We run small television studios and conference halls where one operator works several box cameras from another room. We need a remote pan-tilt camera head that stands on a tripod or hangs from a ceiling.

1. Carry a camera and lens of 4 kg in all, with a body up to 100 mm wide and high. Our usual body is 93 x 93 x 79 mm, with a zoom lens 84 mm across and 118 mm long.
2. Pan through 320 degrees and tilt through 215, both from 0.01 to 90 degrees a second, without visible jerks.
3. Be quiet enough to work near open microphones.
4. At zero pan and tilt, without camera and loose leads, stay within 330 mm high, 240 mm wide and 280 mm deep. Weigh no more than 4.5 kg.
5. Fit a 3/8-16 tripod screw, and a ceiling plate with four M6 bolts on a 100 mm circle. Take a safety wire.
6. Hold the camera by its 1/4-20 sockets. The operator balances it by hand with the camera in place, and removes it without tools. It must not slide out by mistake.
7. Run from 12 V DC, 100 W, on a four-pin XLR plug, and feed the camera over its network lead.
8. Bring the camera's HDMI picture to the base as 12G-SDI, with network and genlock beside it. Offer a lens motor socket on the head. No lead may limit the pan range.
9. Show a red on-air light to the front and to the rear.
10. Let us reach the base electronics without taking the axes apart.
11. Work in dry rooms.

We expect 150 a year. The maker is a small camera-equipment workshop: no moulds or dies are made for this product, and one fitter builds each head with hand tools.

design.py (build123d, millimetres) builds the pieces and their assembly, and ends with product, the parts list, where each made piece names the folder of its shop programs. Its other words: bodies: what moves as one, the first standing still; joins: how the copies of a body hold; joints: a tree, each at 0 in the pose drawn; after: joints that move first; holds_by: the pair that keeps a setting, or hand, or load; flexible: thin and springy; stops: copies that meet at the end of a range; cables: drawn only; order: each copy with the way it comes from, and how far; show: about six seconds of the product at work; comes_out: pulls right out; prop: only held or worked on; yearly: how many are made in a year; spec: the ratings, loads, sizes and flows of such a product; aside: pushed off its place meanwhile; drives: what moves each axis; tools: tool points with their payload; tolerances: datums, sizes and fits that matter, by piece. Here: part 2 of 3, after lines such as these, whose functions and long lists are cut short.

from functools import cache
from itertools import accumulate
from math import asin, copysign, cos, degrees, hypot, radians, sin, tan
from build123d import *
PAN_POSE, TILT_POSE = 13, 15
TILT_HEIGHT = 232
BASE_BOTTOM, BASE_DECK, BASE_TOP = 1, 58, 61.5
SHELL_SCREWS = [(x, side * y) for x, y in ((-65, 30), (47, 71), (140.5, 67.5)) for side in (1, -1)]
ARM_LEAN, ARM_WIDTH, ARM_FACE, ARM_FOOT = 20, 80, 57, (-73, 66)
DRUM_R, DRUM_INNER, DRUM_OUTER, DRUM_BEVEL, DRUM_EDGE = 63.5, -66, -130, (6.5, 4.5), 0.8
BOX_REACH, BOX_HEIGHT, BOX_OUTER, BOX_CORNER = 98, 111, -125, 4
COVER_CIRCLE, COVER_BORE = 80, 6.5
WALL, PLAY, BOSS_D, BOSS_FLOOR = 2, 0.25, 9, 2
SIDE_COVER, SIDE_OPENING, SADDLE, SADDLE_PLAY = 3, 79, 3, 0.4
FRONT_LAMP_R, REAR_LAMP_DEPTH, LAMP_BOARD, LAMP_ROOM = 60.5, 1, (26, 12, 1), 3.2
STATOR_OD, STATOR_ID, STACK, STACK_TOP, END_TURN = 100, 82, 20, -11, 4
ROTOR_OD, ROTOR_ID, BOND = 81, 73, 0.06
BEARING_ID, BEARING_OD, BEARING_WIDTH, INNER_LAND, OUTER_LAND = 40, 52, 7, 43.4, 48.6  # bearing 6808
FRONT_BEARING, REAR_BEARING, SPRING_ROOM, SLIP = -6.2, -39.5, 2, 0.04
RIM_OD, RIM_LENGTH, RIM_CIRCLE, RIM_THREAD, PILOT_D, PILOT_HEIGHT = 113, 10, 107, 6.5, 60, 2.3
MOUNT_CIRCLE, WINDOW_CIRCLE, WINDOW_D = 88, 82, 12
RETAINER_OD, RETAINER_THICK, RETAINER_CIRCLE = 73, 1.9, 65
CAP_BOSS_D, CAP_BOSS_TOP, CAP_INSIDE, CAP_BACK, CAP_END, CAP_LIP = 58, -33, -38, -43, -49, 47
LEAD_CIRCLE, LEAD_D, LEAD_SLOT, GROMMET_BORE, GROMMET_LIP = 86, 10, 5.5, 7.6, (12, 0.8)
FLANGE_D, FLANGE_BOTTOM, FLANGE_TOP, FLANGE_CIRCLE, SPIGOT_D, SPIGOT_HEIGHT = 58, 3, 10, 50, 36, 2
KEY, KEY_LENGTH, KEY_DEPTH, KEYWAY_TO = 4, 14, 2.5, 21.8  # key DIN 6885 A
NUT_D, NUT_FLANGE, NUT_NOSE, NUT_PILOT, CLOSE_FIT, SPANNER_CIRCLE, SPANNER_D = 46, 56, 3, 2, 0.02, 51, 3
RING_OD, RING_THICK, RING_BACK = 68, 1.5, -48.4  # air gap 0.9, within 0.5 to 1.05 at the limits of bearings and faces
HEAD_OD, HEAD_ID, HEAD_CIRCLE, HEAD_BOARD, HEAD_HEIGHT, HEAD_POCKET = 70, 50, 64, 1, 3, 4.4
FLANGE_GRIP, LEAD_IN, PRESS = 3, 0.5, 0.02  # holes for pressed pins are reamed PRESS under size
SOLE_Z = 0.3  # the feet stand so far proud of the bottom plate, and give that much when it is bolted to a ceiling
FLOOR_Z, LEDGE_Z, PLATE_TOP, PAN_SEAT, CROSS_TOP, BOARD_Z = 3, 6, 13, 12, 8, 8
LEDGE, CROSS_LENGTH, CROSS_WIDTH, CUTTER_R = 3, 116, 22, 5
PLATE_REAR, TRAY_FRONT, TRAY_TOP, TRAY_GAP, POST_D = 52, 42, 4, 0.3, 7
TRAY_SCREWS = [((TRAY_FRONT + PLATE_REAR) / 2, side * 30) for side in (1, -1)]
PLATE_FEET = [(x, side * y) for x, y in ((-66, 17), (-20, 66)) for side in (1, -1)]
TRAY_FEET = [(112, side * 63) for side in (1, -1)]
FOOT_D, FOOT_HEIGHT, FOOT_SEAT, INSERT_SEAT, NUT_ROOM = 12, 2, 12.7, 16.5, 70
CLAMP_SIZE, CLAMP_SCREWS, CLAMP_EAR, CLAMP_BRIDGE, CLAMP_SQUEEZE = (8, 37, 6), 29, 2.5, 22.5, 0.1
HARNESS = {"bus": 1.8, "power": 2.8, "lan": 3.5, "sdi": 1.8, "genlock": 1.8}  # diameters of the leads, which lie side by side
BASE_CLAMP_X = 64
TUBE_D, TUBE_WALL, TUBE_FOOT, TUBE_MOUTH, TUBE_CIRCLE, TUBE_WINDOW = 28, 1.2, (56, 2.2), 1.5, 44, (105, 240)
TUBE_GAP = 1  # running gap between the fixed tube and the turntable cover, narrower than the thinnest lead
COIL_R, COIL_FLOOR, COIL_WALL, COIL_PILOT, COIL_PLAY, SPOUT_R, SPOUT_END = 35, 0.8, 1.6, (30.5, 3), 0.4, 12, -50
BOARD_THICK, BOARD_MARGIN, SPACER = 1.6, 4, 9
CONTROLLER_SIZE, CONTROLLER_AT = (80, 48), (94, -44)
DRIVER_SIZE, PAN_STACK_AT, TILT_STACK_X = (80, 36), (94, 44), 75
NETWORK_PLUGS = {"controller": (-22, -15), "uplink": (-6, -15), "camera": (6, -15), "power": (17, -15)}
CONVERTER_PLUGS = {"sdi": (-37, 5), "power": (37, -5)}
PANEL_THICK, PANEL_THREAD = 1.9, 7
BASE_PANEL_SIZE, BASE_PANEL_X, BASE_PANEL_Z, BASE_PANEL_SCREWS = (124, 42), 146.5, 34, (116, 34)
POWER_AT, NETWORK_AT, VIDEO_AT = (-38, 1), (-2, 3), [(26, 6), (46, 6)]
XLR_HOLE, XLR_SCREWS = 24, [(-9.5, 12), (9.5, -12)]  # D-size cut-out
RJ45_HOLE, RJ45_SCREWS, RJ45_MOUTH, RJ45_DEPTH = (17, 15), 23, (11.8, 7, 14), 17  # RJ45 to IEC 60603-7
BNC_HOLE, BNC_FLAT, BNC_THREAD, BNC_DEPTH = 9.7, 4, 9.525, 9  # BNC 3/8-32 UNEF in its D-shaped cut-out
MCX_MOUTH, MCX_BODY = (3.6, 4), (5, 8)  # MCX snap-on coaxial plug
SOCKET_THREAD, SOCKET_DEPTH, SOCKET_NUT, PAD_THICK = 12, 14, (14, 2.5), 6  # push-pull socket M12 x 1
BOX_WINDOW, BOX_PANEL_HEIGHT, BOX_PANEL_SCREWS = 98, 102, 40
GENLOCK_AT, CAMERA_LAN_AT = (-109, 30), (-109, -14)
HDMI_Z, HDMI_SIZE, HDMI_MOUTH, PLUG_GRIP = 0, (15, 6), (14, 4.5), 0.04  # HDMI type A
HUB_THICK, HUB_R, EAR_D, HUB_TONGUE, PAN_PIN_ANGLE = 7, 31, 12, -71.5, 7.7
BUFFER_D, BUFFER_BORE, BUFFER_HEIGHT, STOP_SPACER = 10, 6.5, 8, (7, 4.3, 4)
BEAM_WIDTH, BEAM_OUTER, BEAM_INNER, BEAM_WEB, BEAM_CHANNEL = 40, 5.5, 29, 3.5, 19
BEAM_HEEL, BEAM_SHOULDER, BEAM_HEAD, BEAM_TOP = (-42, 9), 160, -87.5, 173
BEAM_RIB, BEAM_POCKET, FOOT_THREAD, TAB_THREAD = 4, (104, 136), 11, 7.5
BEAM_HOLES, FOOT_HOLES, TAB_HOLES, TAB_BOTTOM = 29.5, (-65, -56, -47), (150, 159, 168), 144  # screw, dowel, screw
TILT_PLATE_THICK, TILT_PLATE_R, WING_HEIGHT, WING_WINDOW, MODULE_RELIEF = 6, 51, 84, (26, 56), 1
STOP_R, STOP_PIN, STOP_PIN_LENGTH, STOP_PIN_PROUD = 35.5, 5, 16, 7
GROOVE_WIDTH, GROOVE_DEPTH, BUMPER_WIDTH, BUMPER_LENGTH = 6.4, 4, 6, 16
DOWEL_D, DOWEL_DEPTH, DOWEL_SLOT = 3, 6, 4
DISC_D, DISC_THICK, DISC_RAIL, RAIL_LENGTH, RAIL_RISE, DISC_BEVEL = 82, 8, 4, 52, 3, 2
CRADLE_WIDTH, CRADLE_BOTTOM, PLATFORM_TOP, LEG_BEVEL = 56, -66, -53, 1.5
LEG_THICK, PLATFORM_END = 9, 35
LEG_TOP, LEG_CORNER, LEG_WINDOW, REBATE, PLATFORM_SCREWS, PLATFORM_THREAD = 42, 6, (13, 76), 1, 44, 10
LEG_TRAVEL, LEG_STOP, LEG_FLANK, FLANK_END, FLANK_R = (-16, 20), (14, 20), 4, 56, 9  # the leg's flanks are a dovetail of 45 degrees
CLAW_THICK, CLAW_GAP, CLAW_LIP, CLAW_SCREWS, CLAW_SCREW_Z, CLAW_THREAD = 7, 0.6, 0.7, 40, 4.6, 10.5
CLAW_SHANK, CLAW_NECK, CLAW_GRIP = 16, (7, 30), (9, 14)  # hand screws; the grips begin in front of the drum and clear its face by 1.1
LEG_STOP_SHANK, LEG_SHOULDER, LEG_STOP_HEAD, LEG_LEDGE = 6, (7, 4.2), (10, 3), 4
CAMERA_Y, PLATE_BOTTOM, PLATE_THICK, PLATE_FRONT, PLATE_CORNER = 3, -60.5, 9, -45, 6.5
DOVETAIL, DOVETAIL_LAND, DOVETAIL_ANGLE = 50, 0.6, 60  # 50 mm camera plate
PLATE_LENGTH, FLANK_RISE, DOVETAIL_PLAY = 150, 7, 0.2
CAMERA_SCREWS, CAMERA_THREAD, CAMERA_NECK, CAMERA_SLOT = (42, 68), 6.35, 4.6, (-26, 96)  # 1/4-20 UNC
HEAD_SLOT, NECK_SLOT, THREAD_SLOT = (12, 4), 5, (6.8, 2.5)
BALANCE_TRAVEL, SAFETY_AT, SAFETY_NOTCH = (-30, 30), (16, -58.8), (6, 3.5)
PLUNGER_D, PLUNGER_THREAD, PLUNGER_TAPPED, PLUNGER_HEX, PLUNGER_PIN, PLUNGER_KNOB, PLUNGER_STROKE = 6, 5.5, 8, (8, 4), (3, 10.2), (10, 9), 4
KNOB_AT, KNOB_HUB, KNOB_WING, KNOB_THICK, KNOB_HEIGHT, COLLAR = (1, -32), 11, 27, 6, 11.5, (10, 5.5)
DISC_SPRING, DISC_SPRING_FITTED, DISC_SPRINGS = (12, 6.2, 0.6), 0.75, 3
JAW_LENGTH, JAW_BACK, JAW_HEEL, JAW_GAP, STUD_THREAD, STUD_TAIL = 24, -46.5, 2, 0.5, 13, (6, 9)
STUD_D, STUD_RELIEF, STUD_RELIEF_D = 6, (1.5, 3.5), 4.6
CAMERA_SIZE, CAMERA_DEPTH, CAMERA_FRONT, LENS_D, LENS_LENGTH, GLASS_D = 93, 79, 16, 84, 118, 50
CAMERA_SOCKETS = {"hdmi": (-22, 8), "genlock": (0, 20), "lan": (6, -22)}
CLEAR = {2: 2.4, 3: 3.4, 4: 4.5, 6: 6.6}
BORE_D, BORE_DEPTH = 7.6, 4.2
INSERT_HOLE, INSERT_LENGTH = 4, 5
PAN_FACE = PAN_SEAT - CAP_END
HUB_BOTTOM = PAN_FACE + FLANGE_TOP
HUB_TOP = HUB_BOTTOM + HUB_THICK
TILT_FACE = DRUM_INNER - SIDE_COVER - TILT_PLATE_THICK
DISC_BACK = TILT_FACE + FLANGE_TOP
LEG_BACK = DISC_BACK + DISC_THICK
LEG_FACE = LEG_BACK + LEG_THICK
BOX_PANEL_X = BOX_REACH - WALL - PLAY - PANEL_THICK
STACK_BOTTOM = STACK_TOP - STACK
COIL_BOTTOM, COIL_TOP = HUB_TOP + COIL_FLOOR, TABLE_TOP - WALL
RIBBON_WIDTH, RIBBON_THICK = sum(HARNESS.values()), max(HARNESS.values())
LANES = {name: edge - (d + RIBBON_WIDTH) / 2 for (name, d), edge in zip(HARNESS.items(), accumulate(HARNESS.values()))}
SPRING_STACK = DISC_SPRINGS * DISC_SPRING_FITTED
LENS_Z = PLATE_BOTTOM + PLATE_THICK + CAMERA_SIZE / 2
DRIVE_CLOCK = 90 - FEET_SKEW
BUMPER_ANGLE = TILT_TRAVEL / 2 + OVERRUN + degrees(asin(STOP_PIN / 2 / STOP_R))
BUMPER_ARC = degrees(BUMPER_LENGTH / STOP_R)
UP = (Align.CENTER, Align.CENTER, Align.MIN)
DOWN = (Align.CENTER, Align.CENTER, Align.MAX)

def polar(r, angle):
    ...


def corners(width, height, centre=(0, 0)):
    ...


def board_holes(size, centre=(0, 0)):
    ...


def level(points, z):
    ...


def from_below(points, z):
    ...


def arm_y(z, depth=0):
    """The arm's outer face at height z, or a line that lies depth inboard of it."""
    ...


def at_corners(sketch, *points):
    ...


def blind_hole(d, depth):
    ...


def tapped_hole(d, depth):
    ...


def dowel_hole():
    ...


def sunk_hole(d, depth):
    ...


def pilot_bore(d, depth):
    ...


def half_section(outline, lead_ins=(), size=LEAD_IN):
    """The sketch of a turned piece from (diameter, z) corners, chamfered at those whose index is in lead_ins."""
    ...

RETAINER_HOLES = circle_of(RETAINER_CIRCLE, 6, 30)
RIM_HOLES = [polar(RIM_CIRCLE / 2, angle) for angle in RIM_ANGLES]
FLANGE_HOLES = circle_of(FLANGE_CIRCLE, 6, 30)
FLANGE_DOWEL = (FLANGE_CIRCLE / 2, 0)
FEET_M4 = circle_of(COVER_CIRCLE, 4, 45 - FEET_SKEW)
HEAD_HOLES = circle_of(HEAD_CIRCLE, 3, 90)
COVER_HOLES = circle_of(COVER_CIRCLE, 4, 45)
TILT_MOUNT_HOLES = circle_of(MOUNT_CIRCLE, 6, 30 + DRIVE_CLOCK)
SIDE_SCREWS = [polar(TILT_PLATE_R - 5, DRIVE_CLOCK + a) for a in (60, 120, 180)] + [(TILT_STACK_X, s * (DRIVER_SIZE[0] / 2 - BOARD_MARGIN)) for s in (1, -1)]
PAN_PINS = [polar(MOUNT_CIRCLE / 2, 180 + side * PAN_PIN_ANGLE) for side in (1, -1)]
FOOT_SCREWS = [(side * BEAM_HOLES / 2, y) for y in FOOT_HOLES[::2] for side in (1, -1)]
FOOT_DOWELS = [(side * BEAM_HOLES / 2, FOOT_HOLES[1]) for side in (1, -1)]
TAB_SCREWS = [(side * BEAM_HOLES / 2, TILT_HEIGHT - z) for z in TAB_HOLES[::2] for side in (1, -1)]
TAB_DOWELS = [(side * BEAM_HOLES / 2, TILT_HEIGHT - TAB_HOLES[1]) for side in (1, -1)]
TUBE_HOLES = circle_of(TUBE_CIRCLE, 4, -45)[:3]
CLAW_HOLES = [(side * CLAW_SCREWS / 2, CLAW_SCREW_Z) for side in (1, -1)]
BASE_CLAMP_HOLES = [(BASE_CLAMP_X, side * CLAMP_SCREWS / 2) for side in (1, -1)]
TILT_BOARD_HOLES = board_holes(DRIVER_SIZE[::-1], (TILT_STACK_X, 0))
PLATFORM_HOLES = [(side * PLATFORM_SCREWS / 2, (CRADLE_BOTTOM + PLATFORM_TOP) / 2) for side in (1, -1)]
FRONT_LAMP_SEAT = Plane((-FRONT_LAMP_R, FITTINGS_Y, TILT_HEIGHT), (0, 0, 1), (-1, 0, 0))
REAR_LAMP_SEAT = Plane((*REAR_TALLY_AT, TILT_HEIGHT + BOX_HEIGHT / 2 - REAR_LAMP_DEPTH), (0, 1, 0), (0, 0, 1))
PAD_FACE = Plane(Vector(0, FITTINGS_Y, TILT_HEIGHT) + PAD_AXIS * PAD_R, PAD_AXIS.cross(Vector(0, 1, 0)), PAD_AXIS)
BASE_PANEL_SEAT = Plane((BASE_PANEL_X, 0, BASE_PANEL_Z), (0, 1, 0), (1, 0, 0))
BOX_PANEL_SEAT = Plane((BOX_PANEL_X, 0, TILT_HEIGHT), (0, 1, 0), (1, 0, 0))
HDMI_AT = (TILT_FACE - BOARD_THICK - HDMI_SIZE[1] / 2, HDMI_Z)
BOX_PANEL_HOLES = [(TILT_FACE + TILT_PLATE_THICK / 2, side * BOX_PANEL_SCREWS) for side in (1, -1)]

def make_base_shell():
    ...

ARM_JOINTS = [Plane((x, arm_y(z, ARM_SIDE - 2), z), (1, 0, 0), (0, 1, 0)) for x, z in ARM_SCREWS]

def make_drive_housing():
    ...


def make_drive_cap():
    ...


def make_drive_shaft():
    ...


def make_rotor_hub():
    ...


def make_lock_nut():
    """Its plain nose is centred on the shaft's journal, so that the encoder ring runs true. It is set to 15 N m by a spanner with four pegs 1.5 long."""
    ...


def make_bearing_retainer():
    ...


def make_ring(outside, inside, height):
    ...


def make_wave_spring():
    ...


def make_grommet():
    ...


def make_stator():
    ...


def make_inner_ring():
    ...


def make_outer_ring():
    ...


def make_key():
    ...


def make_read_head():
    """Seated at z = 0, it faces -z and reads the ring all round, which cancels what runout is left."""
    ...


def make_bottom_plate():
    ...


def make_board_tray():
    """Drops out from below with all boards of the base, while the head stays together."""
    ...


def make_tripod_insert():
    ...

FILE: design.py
def make_cable_clamp():
    """Its stepped roof squeezes each lead of the harness."""
    width, length, height = CLAMP_SIZE
    with BuildPart() as clamp:
        with BuildSketch():
            SlotOverall(length, width, rotation=90)
        extrude(amount=CLAMP_EAR)
        Box(width, CLAMP_BRIDGE, height, align=UP)
        for name, d in HARNESS.items():
            with Locations((0, LANES[name])):
                Box(width, d + 0.4, d * (1 - CLAMP_SQUEEZE), align=UP, mode=Mode.SUBTRACT)
        with GridLocations(0, CLAMP_SCREWS, 1, 2):
            Hole(CLEAR[3] / 2)
    return clamp.part


def make_harness_tube():
    """Stands still inside the pan shaft, so that no lead touches what turns. Its top is the core of the coil, to which the leads are laced beside the window."""
    (foot, thick), bore, top = TUBE_FOOT, TUBE_D - 2 * TUBE_WALL, COIL_TOP - TUBE_GAP
    first, last = TUBE_WINDOW
    with BuildPart() as tube:
        outline = [(bore, CROSS_TOP), (foot, CROSS_TOP), (foot, CROSS_TOP + thick), (TUBE_D, CROSS_TOP + thick), (TUBE_D, top), (bore, top)]
        revolve(half_section(outline, (0,), TUBE_MOUTH))
        with BuildSketch(Plane.XY.offset(HUB_TOP)):
            Polygon((0, 0), *[polar(TUBE_D, -angle) for angle in (last, (first + last) / 2, first)], align=None)
        extrude(amount=top - HUB_TOP, mode=Mode.SUBTRACT)
        with Locations(*[Rot(0, 0, -last - 20) * Pos(TUBE_D / 2, 0, z) for z in (HUB_TOP, top)]):
            Box(TUBE_D / 2, 3, 2, mode=Mode.SUBTRACT)
        with Locations(*level(TUBE_HOLES, CROSS_TOP + thick)):
            sunk_hole(3, thick)
    return tube.part


COIL_RIM = COIL_R - RIBBON_THICK / 2
SPOUT_ANGLE = degrees(asin(SPOUT_R / (COIL_RIM + SPOUT_R)))
SPOUT_CENTRE = Vector(polar(COIL_RIM + SPOUT_R, SPOUT_ANGLE - 90))


def spout(width):
    """The ribbon's way from the rim of the coil into the arm beam."""
    with BuildSketch() as strip:
        with BuildLine() as middle:
            bend = CenterArc(SPOUT_CENTRE, SPOUT_R, 90 + SPOUT_ANGLE, 90 - SPOUT_ANGLE)
            Line(bend @ 1, (0, SPOUT_END))
        trace(middle.line, width)
    return strip.sketch


def make_coil_tray():
    """Floor and wall round the coil; the ribbon is pushed into the spout, which squeezes it. The turntable cover's bosses clamp the four ears."""
    boss, height = COVER_BORE / 2 + WALL, COIL_TOP - COIL_PLAY - HUB_TOP
    slot = RIBBON_THICK * (1 - CLAMP_SQUEEZE)
    with BuildPart() as tray:
        with BuildSketch():
            Circle(COIL_R + COIL_WALL)
            add(spout(slot + 2 * COIL_WALL))
        extrude(amount=height)
        with BuildSketch():
            with Locations(*COVER_HOLES):
                Circle(boss)
        extrude(amount=COIL_FLOOR)
        with BuildSketch(Plane.XY.offset(COIL_FLOOR)):
            Circle(COIL_R)
            add(spout(slot))
            with Locations(*COVER_HOLES):
                Circle(boss + PLAY)
        extrude(amount=height, mode=Mode.SUBTRACT)
        Cylinder(SPIGOT_D / 2 - PLAY, COIL_PILOT[1], align=DOWN)
        Hole(COIL_PILOT[0] / 2)
        with Locations(*COVER_HOLES):
            Hole(CLEAR[3] / 2)
    return tray.part


def rj45_cutout(at):
    with Locations(at):
        RectangleRounded(*RJ45_HOLE, 0.5, mode=Mode.SUBTRACT)
        with GridLocations(0, RJ45_SCREWS, 1, 2):
            Circle(CLEAR[3] / 2, mode=Mode.SUBTRACT)


def bnc_cutout():
    with BuildSketch() as cutout:
        Circle(BNC_HOLE / 2)
        split(bisect_by=Plane.YZ.offset(BNC_FLAT), keep=Keep.BOTTOM)
    return cutout.sketch


def make_base_panel():
    with BuildPart() as panel:
        with BuildSketch():
            RectangleRounded(*BASE_PANEL_SIZE, 3)
            with Locations(POWER_AT):
                Circle(XLR_HOLE / 2, mode=Mode.SUBTRACT)
                with Locations(*XLR_SCREWS):
                    Circle(CLEAR[3] / 2, mode=Mode.SUBTRACT)
            rj45_cutout(NETWORK_AT)
            with Locations(*VIDEO_AT):
                add(bnc_cutout(), mode=Mode.SUBTRACT)
            with Locations(*corners(*BASE_PANEL_SCREWS)):
                Circle(CLEAR[3] / 2, mode=Mode.SUBTRACT)
        extrude(amount=PANEL_THICK)
    return panel.part


def make_box_panel():
    inner, outer = DRUM_INNER - SIDE_COVER - 0.1, BOX_OUTER + WALL + 0.6
    with BuildPart() as panel:
        with BuildSketch():
            with Locations(((inner + outer) / 2, 0)):
                RectangleRounded(inner - outer, BOX_PANEL_HEIGHT, 1.5)
            with Locations(GENLOCK_AT):
                add(bnc_cutout(), mode=Mode.SUBTRACT)
            with Locations(HDMI_AT):
                RectangleRounded(HDMI_SIZE[1] + 1.2, HDMI_SIZE[0] + 1.2, 0.5, mode=Mode.SUBTRACT)
            rj45_cutout(CAMERA_LAN_AT)
            with Locations(*BOX_PANEL_HOLES):
                Circle(3.2 / 2, mode=Mode.SUBTRACT)
        extrude(amount=PANEL_THICK)
    return panel.part


def make_board(size):
    with BuildPart() as board:
        with BuildSketch():
            RectangleRounded(*size, 2)
            with Locations(*board_holes(size)):
                Circle(3.2 / 2, mode=Mode.SUBTRACT)
        extrude(amount=BOARD_THICK)
    return board.part


def make_controller_board():
    return make_board(CONTROLLER_SIZE)


def make_driver_board():
    return make_board(DRIVER_SIZE)


def make_lamp_board():
    with BuildPart() as board:
        with BuildSketch():
            SlotOverall(*LAMP_BOARD[:2])
        extrude(amount=LAMP_BOARD[2])
    return board.part


# ---------------------------------------------------------------- arm frame


def dowel_slot():
    with BuildSketch() as slot:
        with Locations(FLANGE_DOWEL):
            SlotOverall(DOWEL_D + 1.5, DOWEL_D + SLIP)
    return slot.sketch


def flange_seat(thickness):
    """Pilot bore, six counterbores and dowel slot of a piece that sits on a drive shaft, at z = 0."""
    with Locations(*from_below([(0, 0)], 0)):
        pilot_bore(SPIGOT_D, thickness + DISC_RAIL)
    with Locations(*level(FLANGE_HOLES, thickness)):
        CounterBoreHole(CLEAR[4] / 2, BORE_D / 2, thickness - FLANGE_GRIP, thickness)
    extrude(dowel_slot(), DOWEL_SLOT, mode=Mode.SUBTRACT)


def make_hub_plate():
    with BuildPart() as plate:
        with BuildSketch():
            Circle(HUB_R)
            for angle in (45, -45):
                SlotOverall(COVER_CIRCLE + EAR_D, EAR_D, rotation=angle)
            RectangleRounded(MOUNT_CIRCLE / 2 + 4.5, 22, 4.5, align=(Align.MAX, Align.CENTER))
            RectangleRounded(BEAM_WIDTH, -HUB_TONGUE, 2, align=(Align.CENTER, Align.MAX))
            with Locations((0, -COVER_HOLES[0][1])):
                SlotCenterToCenter(2 * COVER_HOLES[0][0], EAR_D)
            offset(amount=CUTTER_R)
            offset(amount=-CUTTER_R)
        extrude(amount=HUB_THICK)
        flange_seat(HUB_THICK)
        with Locations((0, 0, HUB_THICK)):
            pilot_bore(SPIGOT_D, HUB_THICK)  # lead-in for the coil tray
        with Locations(*COVER_HOLES):
            Hole(3 / 2)
        with Locations(*PAN_PINS):
            Hole((STOP_PIN - PRESS) / 2)
        with Locations(*FOOT_DOWELS):
            Hole((DOWEL_D - PRESS) / 2)
        with Locations(*from_below(FOOT_SCREWS, 0)):
            sunk_hole(4, HUB_THICK)
    return plate.part


BEAM_FACE = Plane((0, arm_y(HUB_TOP, BEAM_INNER), HUB_TOP), (-1, 0, 0), (0, cos(radians(ARM_LEAN)), sin(radians(ARM_LEAN))))
BEAM_DEPTH = (BEAM_INNER - BEAM_OUTER) * cos(radians(ARM_LEAN)) - BEAM_WEB


def beam_profile():
    heel_top = HUB_TOP + BEAM_HEEL[1]
    instep, notch = (arm_y(heel_top, BEAM_INNER), heel_top), (BEAM_HEAD, BEAM_SHOULDER)
    with BuildSketch() as profile:
        Polygon((arm_y(HUB_TOP, BEAM_OUTER), HUB_TOP), (BEAM_HEEL[0], HUB_TOP), (BEAM_HEEL[0], heel_top), instep, (arm_y(TAB_BOTTOM - 1, BEAM_INNER), TAB_BOTTOM - 1),
                (TILT_FACE + 1, TAB_BOTTOM + 5), (TILT_FACE + 1, BEAM_TOP), (BEAM_HEAD, BEAM_TOP), notch, (arm_y(BEAM_SHOULDER, BEAM_OUTER), BEAM_SHOULDER), align=None)
        fillet(at_corners(profile, instep, notch), 6.5)
    return profile.sketch


def beam_pocket():
    """The cable channel and its wider middle, on the beam's inner face."""
    start, end = ((z - HUB_TOP) / cos(radians(ARM_LEAN)) for z in BEAM_POCKET)
    with BuildSketch() as pocket:
        Rectangle(BEAM_CHANNEL, 2 * TILT_HEIGHT)
        with Locations((0, (start + end) / 2)):
            RectangleRounded(BEAM_WIDTH - 2 * BEAM_RIB, end - start, CUTTER_R)
    return pocket.sketch


def make_arm_beam():
    with BuildPart() as beam:
        extrude(Plane.YZ * beam_profile(), BEAM_WIDTH / 2, both=True)
        extrude(BEAM_FACE.offset(-BEAM_DEPTH) * beam_pocket(), 2 * BEAM_DEPTH, mode=Mode.SUBTRACT)
        with Locations((0, TILT_FACE, TAB_BOTTOM - 1)):
            Box(BEAM_WIDTH, 10, BEAM_TOP, align=(Align.CENTER, Align.MIN, Align.MIN), mode=Mode.SUBTRACT)
        with Locations(*from_below(FOOT_SCREWS, HUB_TOP)):
            tapped_hole(4, FOOT_THREAD)
        with Locations(*from_below(FOOT_DOWELS, HUB_TOP)):
            dowel_hole()
        pad = Plane((0, TILT_FACE, TILT_HEIGHT), (1, 0, 0), (0, 1, 0))
        with Locations(*[pad * Pos(p) for p in TAB_SCREWS]):
            tapped_hole(4, TAB_THREAD)
        with Locations(*[pad * Pos(p) for p in TAB_DOWELS]):
            dowel_hole()
    return beam.part


def stop_groove():
    with BuildSketch() as groove:
        SlotArc(CenterArc((0, 0), STOP_R, -BUMPER_ANGLE - BUMPER_ARC, 2 * (BUMPER_ANGLE + BUMPER_ARC)), GROOVE_WIDTH)
    return groove.sketch


def wing_window():
    with BuildSketch() as window:
        with Locations((TILT_STACK_X - 4, 0)):
            RectangleRounded(*WING_WINDOW, CUTTER_R)
    return window.sketch


def module_relief():
    """Leaves four pads, so that the converter's underside touches no metal."""
    length, width = DRIVER_SIZE
    with BuildSketch() as relief:
        with Locations((TILT_STACK_X - width / 2 - 2, 0)):
            RectangleRounded(2 * width, length - 2 * BOARD_MARGIN - POST_D, CUTTER_R, align=(Align.MIN, Align.CENTER))
        with Locations((TILT_STACK_X, 0)):
            Rectangle(width - 2 * BOARD_MARGIN - POST_D, 2 * length)
    return relief.sketch


def make_tilt_plate():
    """x to the rear, y downward; the drive seats on z = 0."""
    with BuildPart() as plate:
        with BuildSketch():
            Circle(TILT_PLATE_R)
            RectangleRounded(BOX_PANEL_X, WING_HEIGHT - 8, 1, align=(Align.MIN, Align.CENTER))
            with Locations((BOX_PANEL_X, 0)):
                RectangleRounded(BOX_PANEL_X - 20, WING_HEIGHT + 4, 1, align=(Align.MAX, Align.CENTER))
            RectangleRounded(BEAM_WIDTH, TILT_HEIGHT - TAB_BOTTOM, 2, align=(Align.CENTER, Align.MIN))
            offset(amount=CUTTER_R)
            offset(amount=-CUTTER_R)
            add(wing_window(), mode=Mode.SUBTRACT)
        extrude(amount=TILT_PLATE_THICK)
        extrude(module_relief(), MODULE_RELIEF, mode=Mode.SUBTRACT)
        with Locations(*from_below([(0, 0)], 0)):
            pilot_bore(PILOT_D, TILT_PLATE_THICK)
        extrude(Pos(0, 0, TILT_PLATE_THICK) * stop_groove(), GROOVE_DEPTH, dir=(0, 0, -1), mode=Mode.SUBTRACT)
        with Locations(*level(TILT_MOUNT_HOLES + TAB_SCREWS, TILT_PLATE_THICK)):
            sunk_hole(4, TILT_PLATE_THICK)
        with Locations(*SIDE_SCREWS, *TILT_BOARD_HOLES):
            Hole(3 / 2)
        with Locations(*TAB_DOWELS):
            Hole((DOWEL_D - PRESS) / 2)
        with Locations(*[Location((BOX_PANEL_X, z, y - TILT_FACE), (0, 90, 0)) for y, z in BOX_PANEL_HOLES]):
            tapped_hole(3, PANEL_THREAD)
    return plate.part


# ---------------------------------------------------------------- cradle


LEG_EDGE = CRADLE_WIDTH / 2
RAIL_FOOT = LEG_EDGE + DOVETAIL_LAND


def make_tilt_disc():
    """The leg slides under the rail at its rear; the claw sits on the flat at its front."""
    lip, top = RAIL_FOOT - RAIL_RISE, DISC_THICK + DISC_RAIL
    with BuildPart() as disc:
        with BuildSketch(Plane.XZ):
            Polygon((DISC_BEVEL - LEG_EDGE, 0), (DISC_D, 0), (DISC_D, DISC_THICK), (-LEG_EDGE, DISC_THICK), (-LEG_EDGE, DISC_BEVEL), align=None)
        extrude(amount=DISC_D, both=True)
        with BuildSketch(Plane.XZ):
            Polygon((RAIL_FOOT, DISC_THICK), (DISC_D, DISC_THICK), (DISC_D, top), (lip, top), (lip, DISC_THICK + RAIL_RISE), align=None)
        extrude(amount=RAIL_LENGTH / 2, both=True)
        Cylinder(DISC_D / 2, top, align=UP, mode=Mode.INTERSECT)
        flange_seat(DISC_THICK)
        with Locations(LEG_STOP):
            Hole(4 / 2)
        with Locations((STOP_R, 0)):
            Hole((STOP_PIN - PRESS) / 2)
        with Locations(*[Location((-LEG_EDGE, y, z), (0, -90, 0)) for y, z in CLAW_HOLES]):
            tapped_hole(4, CLAW_THREAD)
    return disc.part


CLAW_BACK, CLAW_WEB = -LEG_EDGE - CLAW_THICK, -LEG_EDGE - CLAW_GAP
CLAW_VEE = (DISC_BEVEL + CLAW_GAP, DISC_THICK + DOVETAIL_LAND - CLAW_GAP)
CLAW_HEEL, CLAW_TOE = DISC_BEVEL - CLAW_LIP - LEG_EDGE, RAIL_RISE - RAIL_FOOT


def make_leg_claw():
    """Its vee draws the leg on to the disc and under the rail. Both screws point forward, between drum and payload, and are turned by hand."""
    top, bottom = DISC_THICK + DISC_RAIL, 0.2
    with BuildPart() as claw:
        with BuildSketch(Plane.XZ):
            Polygon((CLAW_BACK, bottom), (CLAW_HEEL, bottom), (CLAW_HEEL, CLAW_LIP), (CLAW_WEB, CLAW_VEE[0]), (CLAW_WEB, CLAW_VEE[1]),
                    (CLAW_TOE, DISC_THICK + RAIL_RISE), (CLAW_TOE, top), (CLAW_BACK, top), align=None)
        extrude(amount=RAIL_LENGTH / 2, both=True)
        with Locations(*[Location((CLAW_BACK, y, z), (0, -90, 0)) for y, z in CLAW_HOLES]):
            Hole(CLEAR[4] / 2)
    return claw.part


def make_leg_claw_screw():
    """Its slim grip is knurled, and stands in front of the drum where fingers reach it."""
    (neck, length), (grip, height) = CLAW_NECK, CLAW_GRIP
    with BuildPart() as screw:
        revolve(half_section([(0, -CLAW_SHANK), (4, -CLAW_SHANK), (4, 0), (neck, 0), (neck, length), (grip, length), (grip, length + height), (0, length + height)], (1, 6)))
    return screw.part


def make_leg_stop_screw():
    """Its shoulder ends the leg's travel; its head keeps the leg on the disc when the claw is slack."""
    (shoulder, length), (head, height) = LEG_SHOULDER, LEG_STOP_HEAD
    top = length + height
    with BuildPart() as screw:
        revolve(half_section([(0, -LEG_STOP_SHANK), (4, -LEG_STOP_SHANK), (4, 0), (shoulder, 0), (shoulder, length), (head, length), (head, top), (0, top)], (1, 6)))
        with Locations((0, 0, top)):
            Box(2 * head, 1.2, 1.5, align=DOWN, mode=Mode.SUBTRACT)
    return screw.part


def leg_windows():
    """One saves weight; the shoulder of the stop screw runs in the other."""
    with BuildSketch() as windows:
        with Locations((0, 5)):
            SlotOverall(LEG_WINDOW[1], LEG_WINDOW[0], rotation=90)
        with Locations((LEG_STOP[0], LEG_STOP[1] + sum(LEG_TRAVEL) / 2)):
            SlotOverall(LEG_TRAVEL[1] - LEG_TRAVEL[0] + LEG_SHOULDER[0], BORE_D, rotation=90)
    return windows.sketch


def leg_flanks(inset):
    """Plan of what is cut from both edges of the leg above its foot."""
    with BuildSketch() as flanks:
        for side, align in ((1, Align.MIN), (-1, Align.MAX)):
            with Locations((side * (LEG_EDGE - LEG_FLANK + inset), FLANK_END - inset)):
                RectangleRounded(40 - 2 * inset, FLANK_END + LEG_TOP + 20 - 2 * inset, FLANK_R - inset, align=(align, Align.MAX))
    return flanks.sketch


def leg_bevels(outset):
    """Plan of the chamfers on the outer edges of the leg's foot."""
    with BuildSketch() as bevels:
        with Locations(*[(side * (LEG_EDGE + 2), -CRADLE_BOTTOM) for side in (1, -1)]):
            SlotCenterToCenter(2 * (PLATFORM_TOP - CRADLE_BOTTOM - 1), 2 * (2 + outset), rotation=90)
    return bevels.sketch


def make_cradle_leg():
    """x to the rear, y downward; its back is z = 0."""
    with BuildPart() as leg:
        with BuildSketch() as outline:
            with Locations((0, -LEG_TOP)):
                Rectangle(CRADLE_WIDTH, LEG_TOP - CRADLE_BOTTOM, align=(Align.CENTER, Align.MIN))
            fillet(outline.vertices().group_by(Axis.Y)[0], LEG_CORNER)
            add(leg_windows(), mode=Mode.SUBTRACT)
        extrude(amount=LEG_THICK)
        with BuildSketch(Plane.XY.offset(LEG_LEDGE)):  # way for the head of the stop screw, over a ledge
            with Locations((LEG_STOP[0], LEG_STOP[1] + sum(LEG_TRAVEL) / 2)):
                SlotOverall(LEG_TRAVEL[1] - LEG_TRAVEL[0] + LEG_STOP_HEAD[0] + 0.6, LEG_STOP_HEAD[0] + 0.6, rotation=90)
        extrude(amount=LEG_THICK, mode=Mode.SUBTRACT)
        for face in (Pos(0, 0, DOVETAIL_LAND + LEG_FLANK) * leg_flanks(0)).faces():
            extrude(face, LEG_THICK, mode=Mode.SUBTRACT)
            extrude(-face, LEG_FLANK, taper=45, mode=Mode.SUBTRACT)
        for face in leg_bevels(LEG_BEVEL).faces():
            extrude(face, LEG_BEVEL + 0.5, taper=45, mode=Mode.SUBTRACT)
        with Locations((0, -PLATFORM_TOP, LEG_THICK)):
            Box(CRADLE_WIDTH, -CRADLE_BOTTOM, REBATE, align=(Align.CENTER, Align.MIN, Align.MAX), mode=Mode.SUBTRACT)
        with Locations(*from_below([(x, -z) for x, z in PLATFORM_HOLES], 0)):
            CounterBoreHole(CLEAR[4] / 2, BORE_D / 2, BORE_DEPTH)
    return leg.part


FLANK_SLOPE = 1 / tan(radians(DOVETAIL_ANGLE))
FLANK_FOOT = DOVETAIL / 2 + DOVETAIL_LAND * FLANK_SLOPE
PLATE_NECK = FLANK_FOOT - PLATE_THICK * FLANK_SLOPE
CHANNEL_Y, CHANNEL_FOOT = CAMERA_Y - DOVETAIL_PLAY / 2, FLANK_FOOT + DOVETAIL_PLAY / 2
CHANNEL_NECK = CHANNEL_FOOT - FLANK_RISE * FLANK_SLOPE
JAW_FLANK = CAMERA_Y - FLANK_FOOT - KNOB_AT[1]
PLUNGER_SEAT = Plane((SAFETY_AT[0], PLATFORM_END, SAFETY_AT[1]), (1, 0, 0), (0, 1, 0))


def jaw_pocket():
    with BuildSketch() as pocket:
        with Locations((KNOB_AT[0], JAW_BACK)):
            RectangleRounded(JAW_LENGTH + 0.4, -JAW_BACK, 3.5, align=(Align.CENTER, Align.MIN))
    return pocket.sketch


def make_cradle_platform():
    foot, neck = CHANNEL_FOOT, CHANNEL_NECK
    with BuildPart() as platform:
        with Locations((0, LEG_FACE - REBATE, CRADLE_BOTTOM)):
            Box(CRADLE_WIDTH, PLATFORM_END - LEG_FACE + REBATE, PLATFORM_TOP - CRADLE_BOTTOM, align=(Align.CENTER, Align.MIN, Align.MIN))
        with BuildSketch(Plane.YZ):
            with Locations((CHANNEL_Y, PLATE_BOTTOM)):
                Polygon((-foot, 0), (foot, 0), (neck, FLANK_RISE), (neck, PLATE_THICK), (-neck, PLATE_THICK), (-neck, FLANK_RISE), align=None)
        extrude(amount=CRADLE_WIDTH, both=True, mode=Mode.SUBTRACT)
        extrude(Pos(0, 0, PLATE_BOTTOM) * jaw_pocket(), PLATE_THICK, mode=Mode.SUBTRACT)
        with Locations(KNOB_AT):
            Hole(CLEAR[STUD_D] / 2)
        with Locations(PLUNGER_SEAT):
            tapped_hole(PLUNGER_D, PLUNGER_TAPPED)
        with Locations(*[Location((x, LEG_FACE - REBATE, z), (90, 0, 0)) for x, z in PLATFORM_HOLES]):
            tapped_hole(4, PLATFORM_THREAD)
    return platform.part


def camera_slot(width):
    with BuildSketch() as slot:
        with Locations((sum(CAMERA_SLOT) / 2, 0)):
            SlotCenterToCenter(CAMERA_SLOT[1] - CAMERA_SLOT[0], width)
    return slot.sketch


def safety_notch():
    """The plunger's pin runs in it, and stops the plate at either end until its knob is pulled."""
    with BuildSketch() as notch:
        with Locations((SAFETY_AT[0] - sum(BALANCE_TRAVEL) / 2, DOVETAIL / 2)):
            RectangleRounded(BALANCE_TRAVEL[1] - BALANCE_TRAVEL[0] + PLUNGER_PIN[0], 2 * SAFETY_NOTCH[0], 2.5)
    return notch.sketch

def make_camera_plate():
    """Its cut corners push the plunger back as it slides in. The camera screws are turned in through the tapped end of the slot, and are then captive by their necks."""
    edge = DOVETAIL / 2
    with BuildPart() as plate:
        with BuildSketch() as outline:
            with Locations((PLATE_FRONT, 0)):
                Rectangle(PLATE_LENGTH, DOVETAIL, align=(Align.MIN, Align.CENTER))
            chamfer(outline.vertices(), PLATE_CORNER)
        extrude(amount=PLATE_THICK)
        with BuildSketch(Plane.YZ):
            Polygon((-edge, 0), (edge, 0), (edge, DOVETAIL_LAND), (PLATE_NECK, PLATE_THICK), (-PLATE_NECK, PLATE_THICK), (-edge, DOVETAIL_LAND), align=None)
        extrude(amount=PLATE_LENGTH, both=True, mode=Mode.INTERSECT)
        for width, depth in ((NECK_SLOT, PLATE_THICK), HEAD_SLOT):
            extrude(camera_slot(width), depth, mode=Mode.SUBTRACT)
        extrude(Pos(0, 0, PLATE_THICK) * camera_slot(THREAD_SLOT[0]), -THREAD_SLOT[1], mode=Mode.SUBTRACT)
        with Locations((CAMERA_SLOT[0], 0)):
            Hole(CAMERA_THREAD / 2)
        extrude(safety_notch(), SAFETY_NOTCH[1], mode=Mode.SUBTRACT)
    return plate.part


def make_clamp_jaw():
    """Rocks on its heel; the lip bears on the plate's flank with half of the stud's pull. Origin on the stud's axis, on the platform's floor."""
    back, lip, top = JAW_BACK - KNOB_AT[1], JAW_FLANK + FLANK_RISE * FLANK_SLOPE, PLATFORM_TOP - PLATE_BOTTOM
    with BuildPart() as jaw:
        with BuildSketch(Plane.YZ):
            Polygon((back, 0), (back + JAW_HEEL, 0), (back + JAW_HEEL, JAW_GAP), (JAW_FLANK + JAW_GAP * FLANK_SLOPE, JAW_GAP), (lip, FLANK_RISE), (lip, top), (back, top), align=None)
        extrude(amount=JAW_LENGTH / 2, both=True)
        with BuildSketch():
            with Locations((0, back)):
                RectangleRounded(JAW_LENGTH, -JAW_BACK, 4, align=(Align.CENTER, Align.MIN))
        extrude(amount=top, mode=Mode.INTERSECT)
        Hole(STUD_D / 2)
    return jaw.part


def make_clamp_stud():
    tail, length, (first, last) = STUD_TAIL[0] + 0.04, STUD_TAIL[1], STUD_RELIEF
    with BuildPart() as stud:
        outline = [(0, STUD_THREAD), (STUD_D, STUD_THREAD), (STUD_D, last), (STUD_RELIEF_D, last), (STUD_RELIEF_D, first), (STUD_D, first), (STUD_D, -SPRING_STACK), (COLLAR[0], -SPRING_STACK),
                   (COLLAR[0], -COLLAR[1]), (tail, -COLLAR[1]), (tail, -COLLAR[1] - length), (0, -COLLAR[1] - length)]
        revolve(half_section(outline, (1, 7, 10), 0.6))
    return stud.part


def make_wing_knob():
    with BuildPart() as knob:
        with BuildSketch() as outline:
            Circle(KNOB_HUB / 2)
            with Locations((-KNOB_WING, 0)):
                RectangleRounded(KNOB_WING, KNOB_THICK, 2.5, align=(Align.MIN, Align.CENTER))
            fillet([v for v in outline.vertices() if abs(Vector(v).length - KNOB_HUB / 2) < 0.01 and v.X < 0 and abs(v.Y) > 1], CUTTER_R)
        extrude(amount=-KNOB_HEIGHT)
        Hole(STUD_TAIL[0] / 2)
    return knob.part


# ---------------------------------------------------------------- standard parts


def make_screw(d, length, head):
    """head: "cap" (ISO 4762), "button" (ISO 7380) or "sunk" (ISO 10642)."""
    tip = [(d, -length + 0.12 * d), (0.76 * d, -length), (0, -length)]
    cap = {2: 3.8, 3: 5.5, 4: 7}[d]
    outline, top, key = {"cap": ([(0, d), (0.9 * cap, d), (cap, 0.9 * d), (cap, 0), (d, 0)], d, {2: 1.5, 3: 2.5, 4: 3}[d]),
                         "button": ([(0, 0.55 * d), (d, 0.55 * d), (1.65 * d, 0.28 * d), (1.9 * d, 0.08 * d), (1.9 * d, 0), (d, 0)], 0.55 * d, 2),
                         "sunk": ([(0, 0), (2.24 * d, 0), (d, -0.62 * d)], 0, d / 2 + 0.5)}[head]
    with BuildPart() as screw:
        revolve(half_section(outline + tip))
        with BuildSketch(Plane.XY.offset(top)):
            RegularPolygon(key / 2, 6, major_radius=False)
        extrude(amount=-0.42 * d, mode=Mode.SUBTRACT)
    return screw.part


def make_turned(*outline):
    with BuildPart() as part:
        revolve(half_section(outline))
    return part.part


def make_dowel(d, length):
    with BuildPart() as dowel:
        revolve(half_section([(0, 0), (d, 0), (d, length), (0, length)], (1, 2), d / 10))
    return dowel.part


def make_bumper():
    """A strip, bent as it lies in the stop groove."""
    with BuildPart() as bumper:
        with BuildSketch(Plane.XZ):
            with Locations((STOP_R, GROOVE_DEPTH / 2)):
                Rectangle(BUMPER_WIDTH, GROOVE_DEPTH)
        revolve(revolution_arc=BUMPER_ARC)
    return bumper.part


def make_nut(flats, thread, height):
    with BuildPart() as nut:
        with BuildSketch():
            RegularPolygon(flats / 2, 6, major_radius=False)
            Circle(thread / 2, mode=Mode.SUBTRACT)
        extrude(amount=height)
    return nut.part


def make_spacer():
    with BuildPart() as spacer:
        with BuildSketch():
            RegularPolygon(2.5, 6, major_radius=False)
        extrude(amount=SPACER)
        Cylinder(3 / 2, 6, align=DOWN)
        with Locations((0, 0, SPACER)):
            blind_hole(3, 6)
    return spacer.part


def make_camera_screw():
    neck = PLATE_THICK - HEAD_SLOT[1]
    with BuildPart() as screw:
        revolve(half_section([(0, -3.5), (11, -3.5), (11, 0), (CAMERA_NECK, 0), (CAMERA_NECK, neck), (CAMERA_THREAD, neck), (CAMERA_THREAD, 9.5), (0, 9.5)], (1, 6)))
        with BuildSketch(Plane.XY.offset(-3.5)):
            RegularPolygon(2, 6, major_radius=False)
        extrude(amount=2.5, mode=Mode.SUBTRACT)
    return screw.part


def make_disc_spring():
    """As fitted; its inner rim bears at z = 0."""
    (outer, inner, thick), height = DISC_SPRING, DISC_SPRING_FITTED
    return make_turned((inner, 0), (inner + 1, 0), (outer, height - thick), (outer, height), (outer - 1, height), (inner, thick))


def make_plunger_body():
    with BuildPart() as body:
        with BuildSketch():
            RegularPolygon(PLUNGER_HEX[0] / 2, 6, major_radius=False)
        extrude(amount=PLUNGER_HEX[1])
        Cylinder(PLUNGER_D / 2, PLUNGER_THREAD, align=DOWN)
        Hole((PLUNGER_PIN[0] + SLIP) / 2)
    return body.part


def make_plunger_pin():
    (pin, reach), (knob, length), seat = PLUNGER_PIN, PLUNGER_KNOB, PLUNGER_HEX[1]
    with BuildPart() as plunger:
        outline = [(0, -reach), (pin, -reach), (pin, seat), (knob - 3, seat), (knob - 3, seat + length / 2), (knob, seat + length / 2), (knob, seat + length), (0, seat + length)]
        revolve(half_section(outline, (1, 5, 6), 0.3))
    return plunger.part


def make_module(plugs, hdmi=False):
    """A bought module on the driver's hole pattern: board, shielded chips and headers."""
    with BuildPart() as module:
        add(make_board(DRIVER_SIZE))
        with Locations((0, 0, BOARD_THICK)):
            with Locations((-8, 0)):
                Box(30, 20, 3.5, align=UP)
            with Locations(*plugs.values()):
                Box(6, 6, 5, align=UP)
            if hdmi:
                with Locations((HDMI_Z, TILT_STACK_X - BOX_PANEL_X - PANEL_THICK, HDMI_SIZE[1] / 2)):
                    Box(HDMI_SIZE[0], 11, HDMI_SIZE[1], align=(Align.CENTER, Align.MIN, Align.CENTER))
                    Box(HDMI_MOUTH[0], 16, HDMI_MOUTH[1], mode=Mode.SUBTRACT)
    return module.part


def make_power_socket():
    with BuildPart() as socket:
        with BuildSketch():
            RectangleRounded(26, 31, 3.5)
        extrude(amount=2)
        Cylinder(11.8, 19, align=DOWN)
        with Locations((0, 0, 2)):
            blind_hole(19.5, 16)
        with Locations((0, 0, -14)), PolarLocations(4, 4, 0, 240):
            Cylinder(0.8, 11, align=UP)
        with Locations(*XLR_SCREWS):
            Hole(3.2 / 2)
    return socket.part


def make_network_socket():
    """Its ears lie behind the panel, at z = 0."""
    with BuildPart() as socket:
        with BuildSketch():
            RectangleRounded(8, RJ45_SCREWS + 6.4, 2)
        extrude(amount=-5)
        with Locations((0, 0, PANEL_THICK)):
            Box(RJ45_HOLE[0] - 0.8, RJ45_HOLE[1] - 0.8, RJ45_DEPTH, align=DOWN)
            Box(*RJ45_MOUTH, align=DOWN, mode=Mode.SUBTRACT)
            with Locations((0, -4)):
                Box(6, 3, RJ45_MOUTH[2], align=DOWN, mode=Mode.SUBTRACT)
        with GridLocations(0, RJ45_SCREWS, 1, 2):
            Hole(3 / 2)
    return socket.part


def make_bnc_socket():
    mouth, depth = MCX_MOUTH
    with BuildPart() as socket:
        revolve(half_section([(0, 6), (8.3, 6), (8.3, 14), (9.6, 14), (9.6, 2), (13, 2), (13, 0), (BNC_THREAD, 0), (BNC_THREAD, -6.5), (5, -6.5), (5, -BNC_DEPTH),
                              (mouth, -BNC_DEPTH), (mouth, depth - BNC_DEPTH), (0, depth - BNC_DEPTH)]))
        with Locations((BNC_FLAT - 0.15, 0)):
            Box(2, BNC_THREAD, BNC_DEPTH, align=(Align.MIN, Align.CENTER, Align.MAX), mode=Mode.SUBTRACT)
    return socket.part


def make_coax_plug():
    """z = 0 is the back of its socket."""
    (mouth, depth), (body, length) = MCX_MOUTH, MCX_BODY
    return make_turned((0, depth), (mouth + PLUG_GRIP, depth), (mouth + PLUG_GRIP, 0), (body, 0), (body, -length / 2), (mouth, -length / 2), (mouth, -length), (0, -length))


def make_push_pull_socket():
    with BuildPart() as socket:
        outline = [(0, -1), (6, -1), (6, -9.5), (9, -9.5), (9, 1.5), (14, 1.5), (14, 0), (SOCKET_THREAD, 0), (SOCKET_THREAD, -10), (10, -10), (10, -SOCKET_DEPTH), (0, -SOCKET_DEPTH)]
        revolve(half_section(outline, (4, 5)))
    return socket.part


def make_bnc_plug():
    """Its bayonet sleeve; z = 0 is the socket's panel face."""
    with BuildPart() as plug:
        revolve(half_section([(9.6, 5), (14, 5), (14, 18), (12.5, 18), (12.5, 20), (14, 20), (14, 27), (0, 27), (0, 14), (9.6, 14)], (1, 6)))
    return plug.part


def make_bnc_boot():
    return make_turned((0, 27), (14, 27), (13, 36), (9, 46), (0, 46))


def make_network_plug():
    width, height, depth = RJ45_MOUTH
    with BuildPart() as plug:
        Box(width, height + PLUG_GRIP, depth, align=DOWN)
        with BuildSketch():
            RectangleRounded(width + 2, height + 4, 2)
        extrude(amount=14)
        with Locations((0, 0, 14)):
            Cone(5.2, 3.5, 15, align=UP)
    return plug.part


def make_hdmi_plug():
    with BuildPart() as plug:
        Box(HDMI_MOUTH[0], HDMI_MOUTH[1] + PLUG_GRIP, 8, align=DOWN)
        with BuildSketch():
            RectangleRounded(19, 9.5, 3)
        extrude(amount=22)
        with Locations((0, 0, 22)):
            Cone(4, 3, 10, align=UP)
    return plug.part


def make_camera():
    """Along z from the lens mount to the sockets; y is up."""
    with BuildPart() as camera:
        with BuildSketch():
            RectangleRounded(CAMERA_SIZE, CAMERA_SIZE, 20)
        extrude(amount=CAMERA_DEPTH)
        fillet(camera.edges().filter_by(Plane.XY), 7)
        Cylinder(25, 4, align=UP, mode=Mode.SUBTRACT)
        with Locations(*[Location((0, -CAMERA_SIZE / 2, x - CAMERA_FRONT), (90, 0, 0)) for x in CAMERA_SCREWS]):
            blind_hole(CAMERA_THREAD, 6)
        with Locations((0, 0, CAMERA_DEPTH)):
            with Locations(CAMERA_SOCKETS["hdmi"]):
                Box(*HDMI_MOUTH, 8, align=DOWN, mode=Mode.SUBTRACT)
            with Locations(CAMERA_SOCKETS["lan"]):
                Box(*RJ45_MOUTH, align=DOWN, mode=Mode.SUBTRACT)
            with Locations(CAMERA_SOCKETS["genlock"]):
                blind_hole(5.5, 8)
    return camera.part


def make_lens():
    """Along z from its front; focus and zoom rings are ribbed."""
    d = LENS_D
    with BuildPart() as lens:
        outline = [(0, 14), (GLASS_D, 14), (GLASS_D, 10), (56, 9), (57, 6.5), (64, 3.5), (65, 2.5), (77, 2.5), (77, 0), (d - 3, 0), (d - 3, 4), (d - 5, 4), (d - 5, 6.5), (d - 2, 6.5),
                   (d - 2, 10), (d - 1, 10.5), (d - 1, 18), (d - 4, 18), (d - 4, 19.5), (d - 2, 19.5), (d - 2, 37), (d - 3, 38), (d - 3, 45), (d - 2, 46), (d - 2, 84),
                   (d - 6, 88), (d - 9, 101), (d - 17, 106), (d - 17, LENS_LENGTH), (50, LENS_LENGTH), (50, LENS_LENGTH + 4), (0, LENS_LENGTH + 4)]
        revolve(half_section(outline, (9,)))
        for start, end, ribs in ((21, 36, 120), (48, 82, 100)):
            with BuildSketch(Plane.XY.offset(start)):
                Polygon(*[polar(d / 2 - 0.7 * (k % 2), k * 180 / ribs) for k in range(2 * ribs)], align=None)
            extrude(amount=end - start)
    return lens.part


def make_lens_glass():
    with BuildPart() as glass:
        with BuildSketch(Plane.XZ):
            with BuildLine():
                RadiusArc((0, 7), (GLASS_D / 2, 11), -80)
                Polyline((GLASS_D / 2, 11), (GLASS_D / 2, 14), (0, 14), (0, 7))
            make_face()
        revolve()
    return glass.part


# ---------------------------------------------------------------- places

FLIP = Rot(180, 0, 0)
HEAD = Rot(0, 0, PAN_POSE)
CRADLE = HEAD * Pos(0, 0, TILT_HEIGHT) * Rot(0, TILT_POSE, 0)
INBOARD = Rot(-90, 0, 0)
TILT_PLATE = HEAD * Pos(0, TILT_FACE, TILT_HEIGHT) * INBOARD
HOUSINGS = [Pos(0, 0, PAN_FACE) * Rot(0, 0, 90), TILT_PLATE * Rot(0, 0, DRIVE_CLOCK)]
SHAFTS = [HEAD * Pos(0, 0, PAN_FACE), CRADLE * Pos(0, TILT_FACE, 0) * INBOARD]
HUB = HEAD * Pos(0, 0, HUB_BOTTOM)
PAN_STOP = Pos(MOUNT_CIRCLE / 2, 0, PAN_FACE)
DISC = CRADLE * Pos(0, DISC_BACK, 0) * INBOARD
LEG = CRADLE * Pos(0, LEG_BACK, 0) * INBOARD
KNOB = CRADLE * Pos(*KNOB_AT, CRADLE_BOTTOM)
CAMERA = CRADLE * Plane((CAMERA_FRONT, CAMERA_Y, LENS_Z), (0, 1, 0), (1, 0, 0)).location
CONTROLLER = Pos(*CONTROLLER_AT, BOARD_Z)
MODULES = [Pos(*PAN_STACK_AT, BOARD_Z), HEAD * Plane((TILT_STACK_X, TILT_FACE, TILT_HEIGHT), (0, 0, 1), (0, -1, 0)).location]
DRIVERS = [at * Pos(0, 0, BOARD_THICK + SPACER) for at in MODULES]
BASE_PANEL, BOX_PANEL = BASE_PANEL_SEAT.location, HEAD * BOX_PANEL_SEAT.location
LAMPS = [HEAD * FRONT_LAMP_SEAT.location, HEAD * REAR_LAMP_SEAT.location]
CLAMP = Pos(BASE_CLAMP_X, 0, BOARD_Z)
PLUNGER = CRADLE * PLUNGER_SEAT.location
POWER_SOCKET = BASE_PANEL * Pos(*POWER_AT, PANEL_THICK)
NETWORK_SOCKETS = [BASE_PANEL * Pos(NETWORK_AT), BOX_PANEL * Pos(CAMERA_LAN_AT)]
BNC_SOCKETS = [BASE_PANEL * Pos(*p, PANEL_THICK) for p in VIDEO_AT] + [BOX_PANEL * Pos(*GENLOCK_AT, PANEL_THICK)]
LENS_SOCKET = HEAD * PAD_FACE.location
HDMI_PLUGS = [BOX_PANEL * Pos(*HDMI_AT, PANEL_THICK) * Rot(0, 0, 90), CAMERA * Pos(*CAMERA_SOCKETS["hdmi"], CAMERA_DEPTH)]
NETWORK_CABLE_PLUGS = [NETWORK_SOCKETS[1] * Pos(0, 0, PANEL_THICK), CAMERA * Pos(*CAMERA_SOCKETS["lan"], CAMERA_DEPTH)]
CAMERA_PLUG = CAMERA * Pos(*CAMERA_SOCKETS["genlock"], CAMERA_DEPTH)


def placed(frames, points, z=0, turn=Location()):
    frames = frames if isinstance(frames, list) else [frames]
    return [frame * Pos(x, y, z) * turn for frame in frames for x, y in points]


if __name__ == "__main__":
    housing, cap, shaft, rotor_hub, lock_nut = make_drive_housing(), make_drive_cap(), make_drive_shaft(), make_rotor_hub(), make_lock_nut()
    retainer, stator, rotor, key = make_bearing_retainer(), make_stator(), make_ring(ROTOR_OD, ROTOR_ID, STACK), make_key()
    inner_ring, outer_ring, wave_spring = make_inner_ring(), make_outer_ring(), make_wave_spring()
    encoder_ring, read_head, grommet = make_ring(RING_OD, NUT_D, RING_THICK), make_read_head(), make_grommet()
    m2x5, m3x8, m4x10, m4x12, m4x16 = (make_screw(d, length, "cap") for d, length in ((2, 5), (3, 8), (4, 10), (4, 12), (4, 16)))
    claw_screw = make_leg_claw_screw()
    button_6, button_8 = make_screw(3, 6, "button"), make_screw(3, 8, "button")
    sunk_m3x8, sunk_m3x10, sunk_m4x12, sunk_m4x16 = (make_screw(d, length, "sunk") for d, length in ((3, 8), (3, 10), (4, 12), (4, 16)))
    dowel, stop_pin, m3_nut, spacer = make_dowel(DOWEL_D, 10), make_dowel(STOP_PIN, STOP_PIN_LENGTH), make_nut(5.5, 3, 2.4), make_spacer()
    insert = make_turned((3, 0), (INSERT_HOLE, 0), (INSERT_HOLE, -INSERT_LENGTH), (3, -INSERT_LENGTH))
    foot = make_turned((0, 0), (FOOT_D, 0), (FOOT_D - 1.9, -FOOT_HEIGHT), (0, -FOOT_HEIGHT))
    buffer, stop_spacer, bumper = make_ring(BUFFER_D, BUFFER_BORE, BUFFER_HEIGHT), make_ring(*STOP_SPACER), make_bumper()
    disc_spring, coax_plug, network_plug = make_disc_spring(), make_coax_plug(), make_network_plug()
    camera_screw, camera_plug = make_camera_screw(), make_turned((0, -8), (5.5, -8), (5.5, 0), (10, 0), (10, 12), (6, 20), (0, 20))
    driver_board, lamp_board, network_socket = make_driver_board(), make_lamp_board(), make_network_socket()
    bnc_socket, bnc_nut, hdmi_plug = make_bnc_socket(), make_nut(12.7, BNC_THREAD, 2.5), make_hdmi_plug()
    bearings = [Pos(0, 0, z) for z in (FRONT_BEARING, REAR_BEARING)]
    origin = Location()

    assembly = Compound(children=[
        origin * make_bottom_plate(),  # Bottom plate-1
        origin * make_board_tray(),  # Board tray-1
        origin * make_base_shell(),  # Base shell-1
        Pos(0, 0, SOLE_Z) * make_tripod_insert(),  # Tripod insert-1
        *[at * foot for at in placed(origin, PLATE_FEET + TRAY_FEET, FOOT_HEIGHT)],  # Foot
        *[at * sunk_m3x10 for at in placed(origin, SHELL_SCREWS[:2], SOLE_Z, FLIP) + placed(origin, SHELL_SCREWS[2:] + TRAY_SCREWS, BASE_BOTTOM, FLIP)],  # Base screw
        *[at * insert for at in placed(origin, SHELL_SCREWS, LEDGE_Z, FLIP) + placed(BASE_PANEL, corners(*BASE_PANEL_SCREWS)) + [HEAD * j.location for j in ARM_JOINTS]],  # Shell insert
        *[at * m4x16 for at in placed(origin, FEET_M4, SOLE_Z + BORE_DEPTH, FLIP)],  # Pan drive screw, thread lock
        *[at * housing for at in HOUSINGS],  # Drive housing
        *[at * cap for at in HOUSINGS],  # Drive cap
        *[at * m3x8 for at in placed(HOUSINGS, RIM_HOLES, CAP_BACK, FLIP)],  # Drive cap screw, thread lock
        *[at * Pos(0, 0, FRONT_BEARING - RETAINER_THICK) * retainer for at in HOUSINGS],  # Bearing retainer
        *[at * button_6 for at in placed(HOUSINGS, RETAINER_HOLES, FRONT_BEARING - RETAINER_THICK, FLIP)],  # Retainer screw, thread lock
        *[at * Pos(0, 0, STACK_BOTTOM) * stator for at in HOUSINGS],  # Motor stator
        *[at * seat * outer_ring for at in HOUSINGS for seat in bearings],  # Bearing outer ring
        *[at * Pos(0, 0, REAR_BEARING - SPRING_ROOM) * wave_spring for at in HOUSINGS],  # Wave spring
        *[at * Pos(0, -LEAD_CIRCLE / 2, CAP_BACK) * grommet for at in HOUSINGS],  # Lead grommet
        *[at * Pos(0, 0, CAP_BACK) * read_head for at in HOUSINGS],  # Encoder read head
        *[at * m2x5 for at in placed(HOUSINGS, HEAD_HOLES, CAP_BACK - HEAD_BOARD, FLIP)],  # Read head screw
        *[at * shaft for at in SHAFTS],  # Drive shaft
        *[at * seat * inner_ring for at in SHAFTS for seat in bearings],  # Bearing inner ring
        *[at * Pos(BEARING_ID / 2 - KEY_DEPTH, 0, STACK_TOP - STACK / 2) * key for at in SHAFTS],  # Shaft key
        *[at * rotor_hub for at in SHAFTS],  # Rotor hub
        *[at * Pos(0, 0, STACK_BOTTOM) * rotor for at in SHAFTS],  # Motor rotor
        *[at * lock_nut for at in SHAFTS],  # Lock nut
        *[at * Pos(0, 0, RING_BACK) * encoder_ring for at in SHAFTS],  # Encoder ring
        *[at * dowel for at in placed(SHAFTS, [FLANGE_DOWEL], FLANGE_BOTTOM) + placed(HUB, FOOT_DOWELS, 1.5) + placed(TILT_PLATE, TAB_DOWELS, -4.5)],  # Dowel
        *[at * m4x10 for at in placed([HUB, DISC], FLANGE_HOLES, FLANGE_GRIP)],  # Flange screw, thread lock
        PAN_STOP * stop_spacer,  # Pan stop spacer-1
        PAN_STOP * Pos(0, 0, STOP_SPACER[2]) * m4x10,  # Pan stop screw, thread lock-1
        PAN_STOP * buffer,  # Pan stop buffer-1
        *[at * stop_pin for at in placed(HUB, PAN_PINS, -STOP_PIN_PROUD) + placed(DISC, [(STOP_R, 0)], -STOP_PIN_PROUD)],  # Stop pin
        CONTROLLER * make_controller_board(),  # Controller board-1
        MODULES[0] * make_module(NETWORK_PLUGS),  # Network module-1
        MODULES[1] * make_module(CONVERTER_PLUGS, hdmi=True),  # Converter module-1
        *[at * driver_board for at in DRIVERS],  # Driver board
        *[at * spacer for at in placed(MODULES, board_holes(DRIVER_SIZE), BOARD_THICK)],  # Board spacer
        *[at * button_6 for at in placed(DRIVERS, board_holes(DRIVER_SIZE), BOARD_THICK) + placed(CONTROLLER, board_holes(CONTROLLER_SIZE), BOARD_THICK)],  # Board screw
        CLAMP * make_cable_clamp(),  # Cable clamp-1
        *[at * m3x8 for at in placed(origin, BASE_CLAMP_HOLES, BOARD_Z + CLAMP_EAR)],  # Cable clamp screw
        origin * make_harness_tube(),  # Harness tube-1
        *[at * sunk_m3x8 for at in placed(origin, TUBE_HOLES, CROSS_TOP + TUBE_FOOT[1])],  # Harness tube screw, thread lock
        HUB * Pos(0, 0, HUB_THICK) * make_coil_tray(),  # Coil tray-1
        BASE_PANEL * make_base_panel(),  # Base panel-1
        BOX_PANEL * make_box_panel(),  # Box panel-1
        *[at * button_8 for at in placed(BASE_PANEL, corners(*BASE_PANEL_SCREWS), PANEL_THICK) + placed(BOX_PANEL, BOX_PANEL_HOLES, PANEL_THICK)],  # Panel screw
        POWER_SOCKET * make_power_socket(),  # Power socket-1
        *[at * button_8 for at in placed(POWER_SOCKET, XLR_SCREWS, 2)],  # Power socket screw
        *[at * m3_nut for at in placed(POWER_SOCKET, XLR_SCREWS, -PANEL_THICK, FLIP)],  # Power socket nut
        *[at * network_socket for at in NETWORK_SOCKETS],  # Network socket
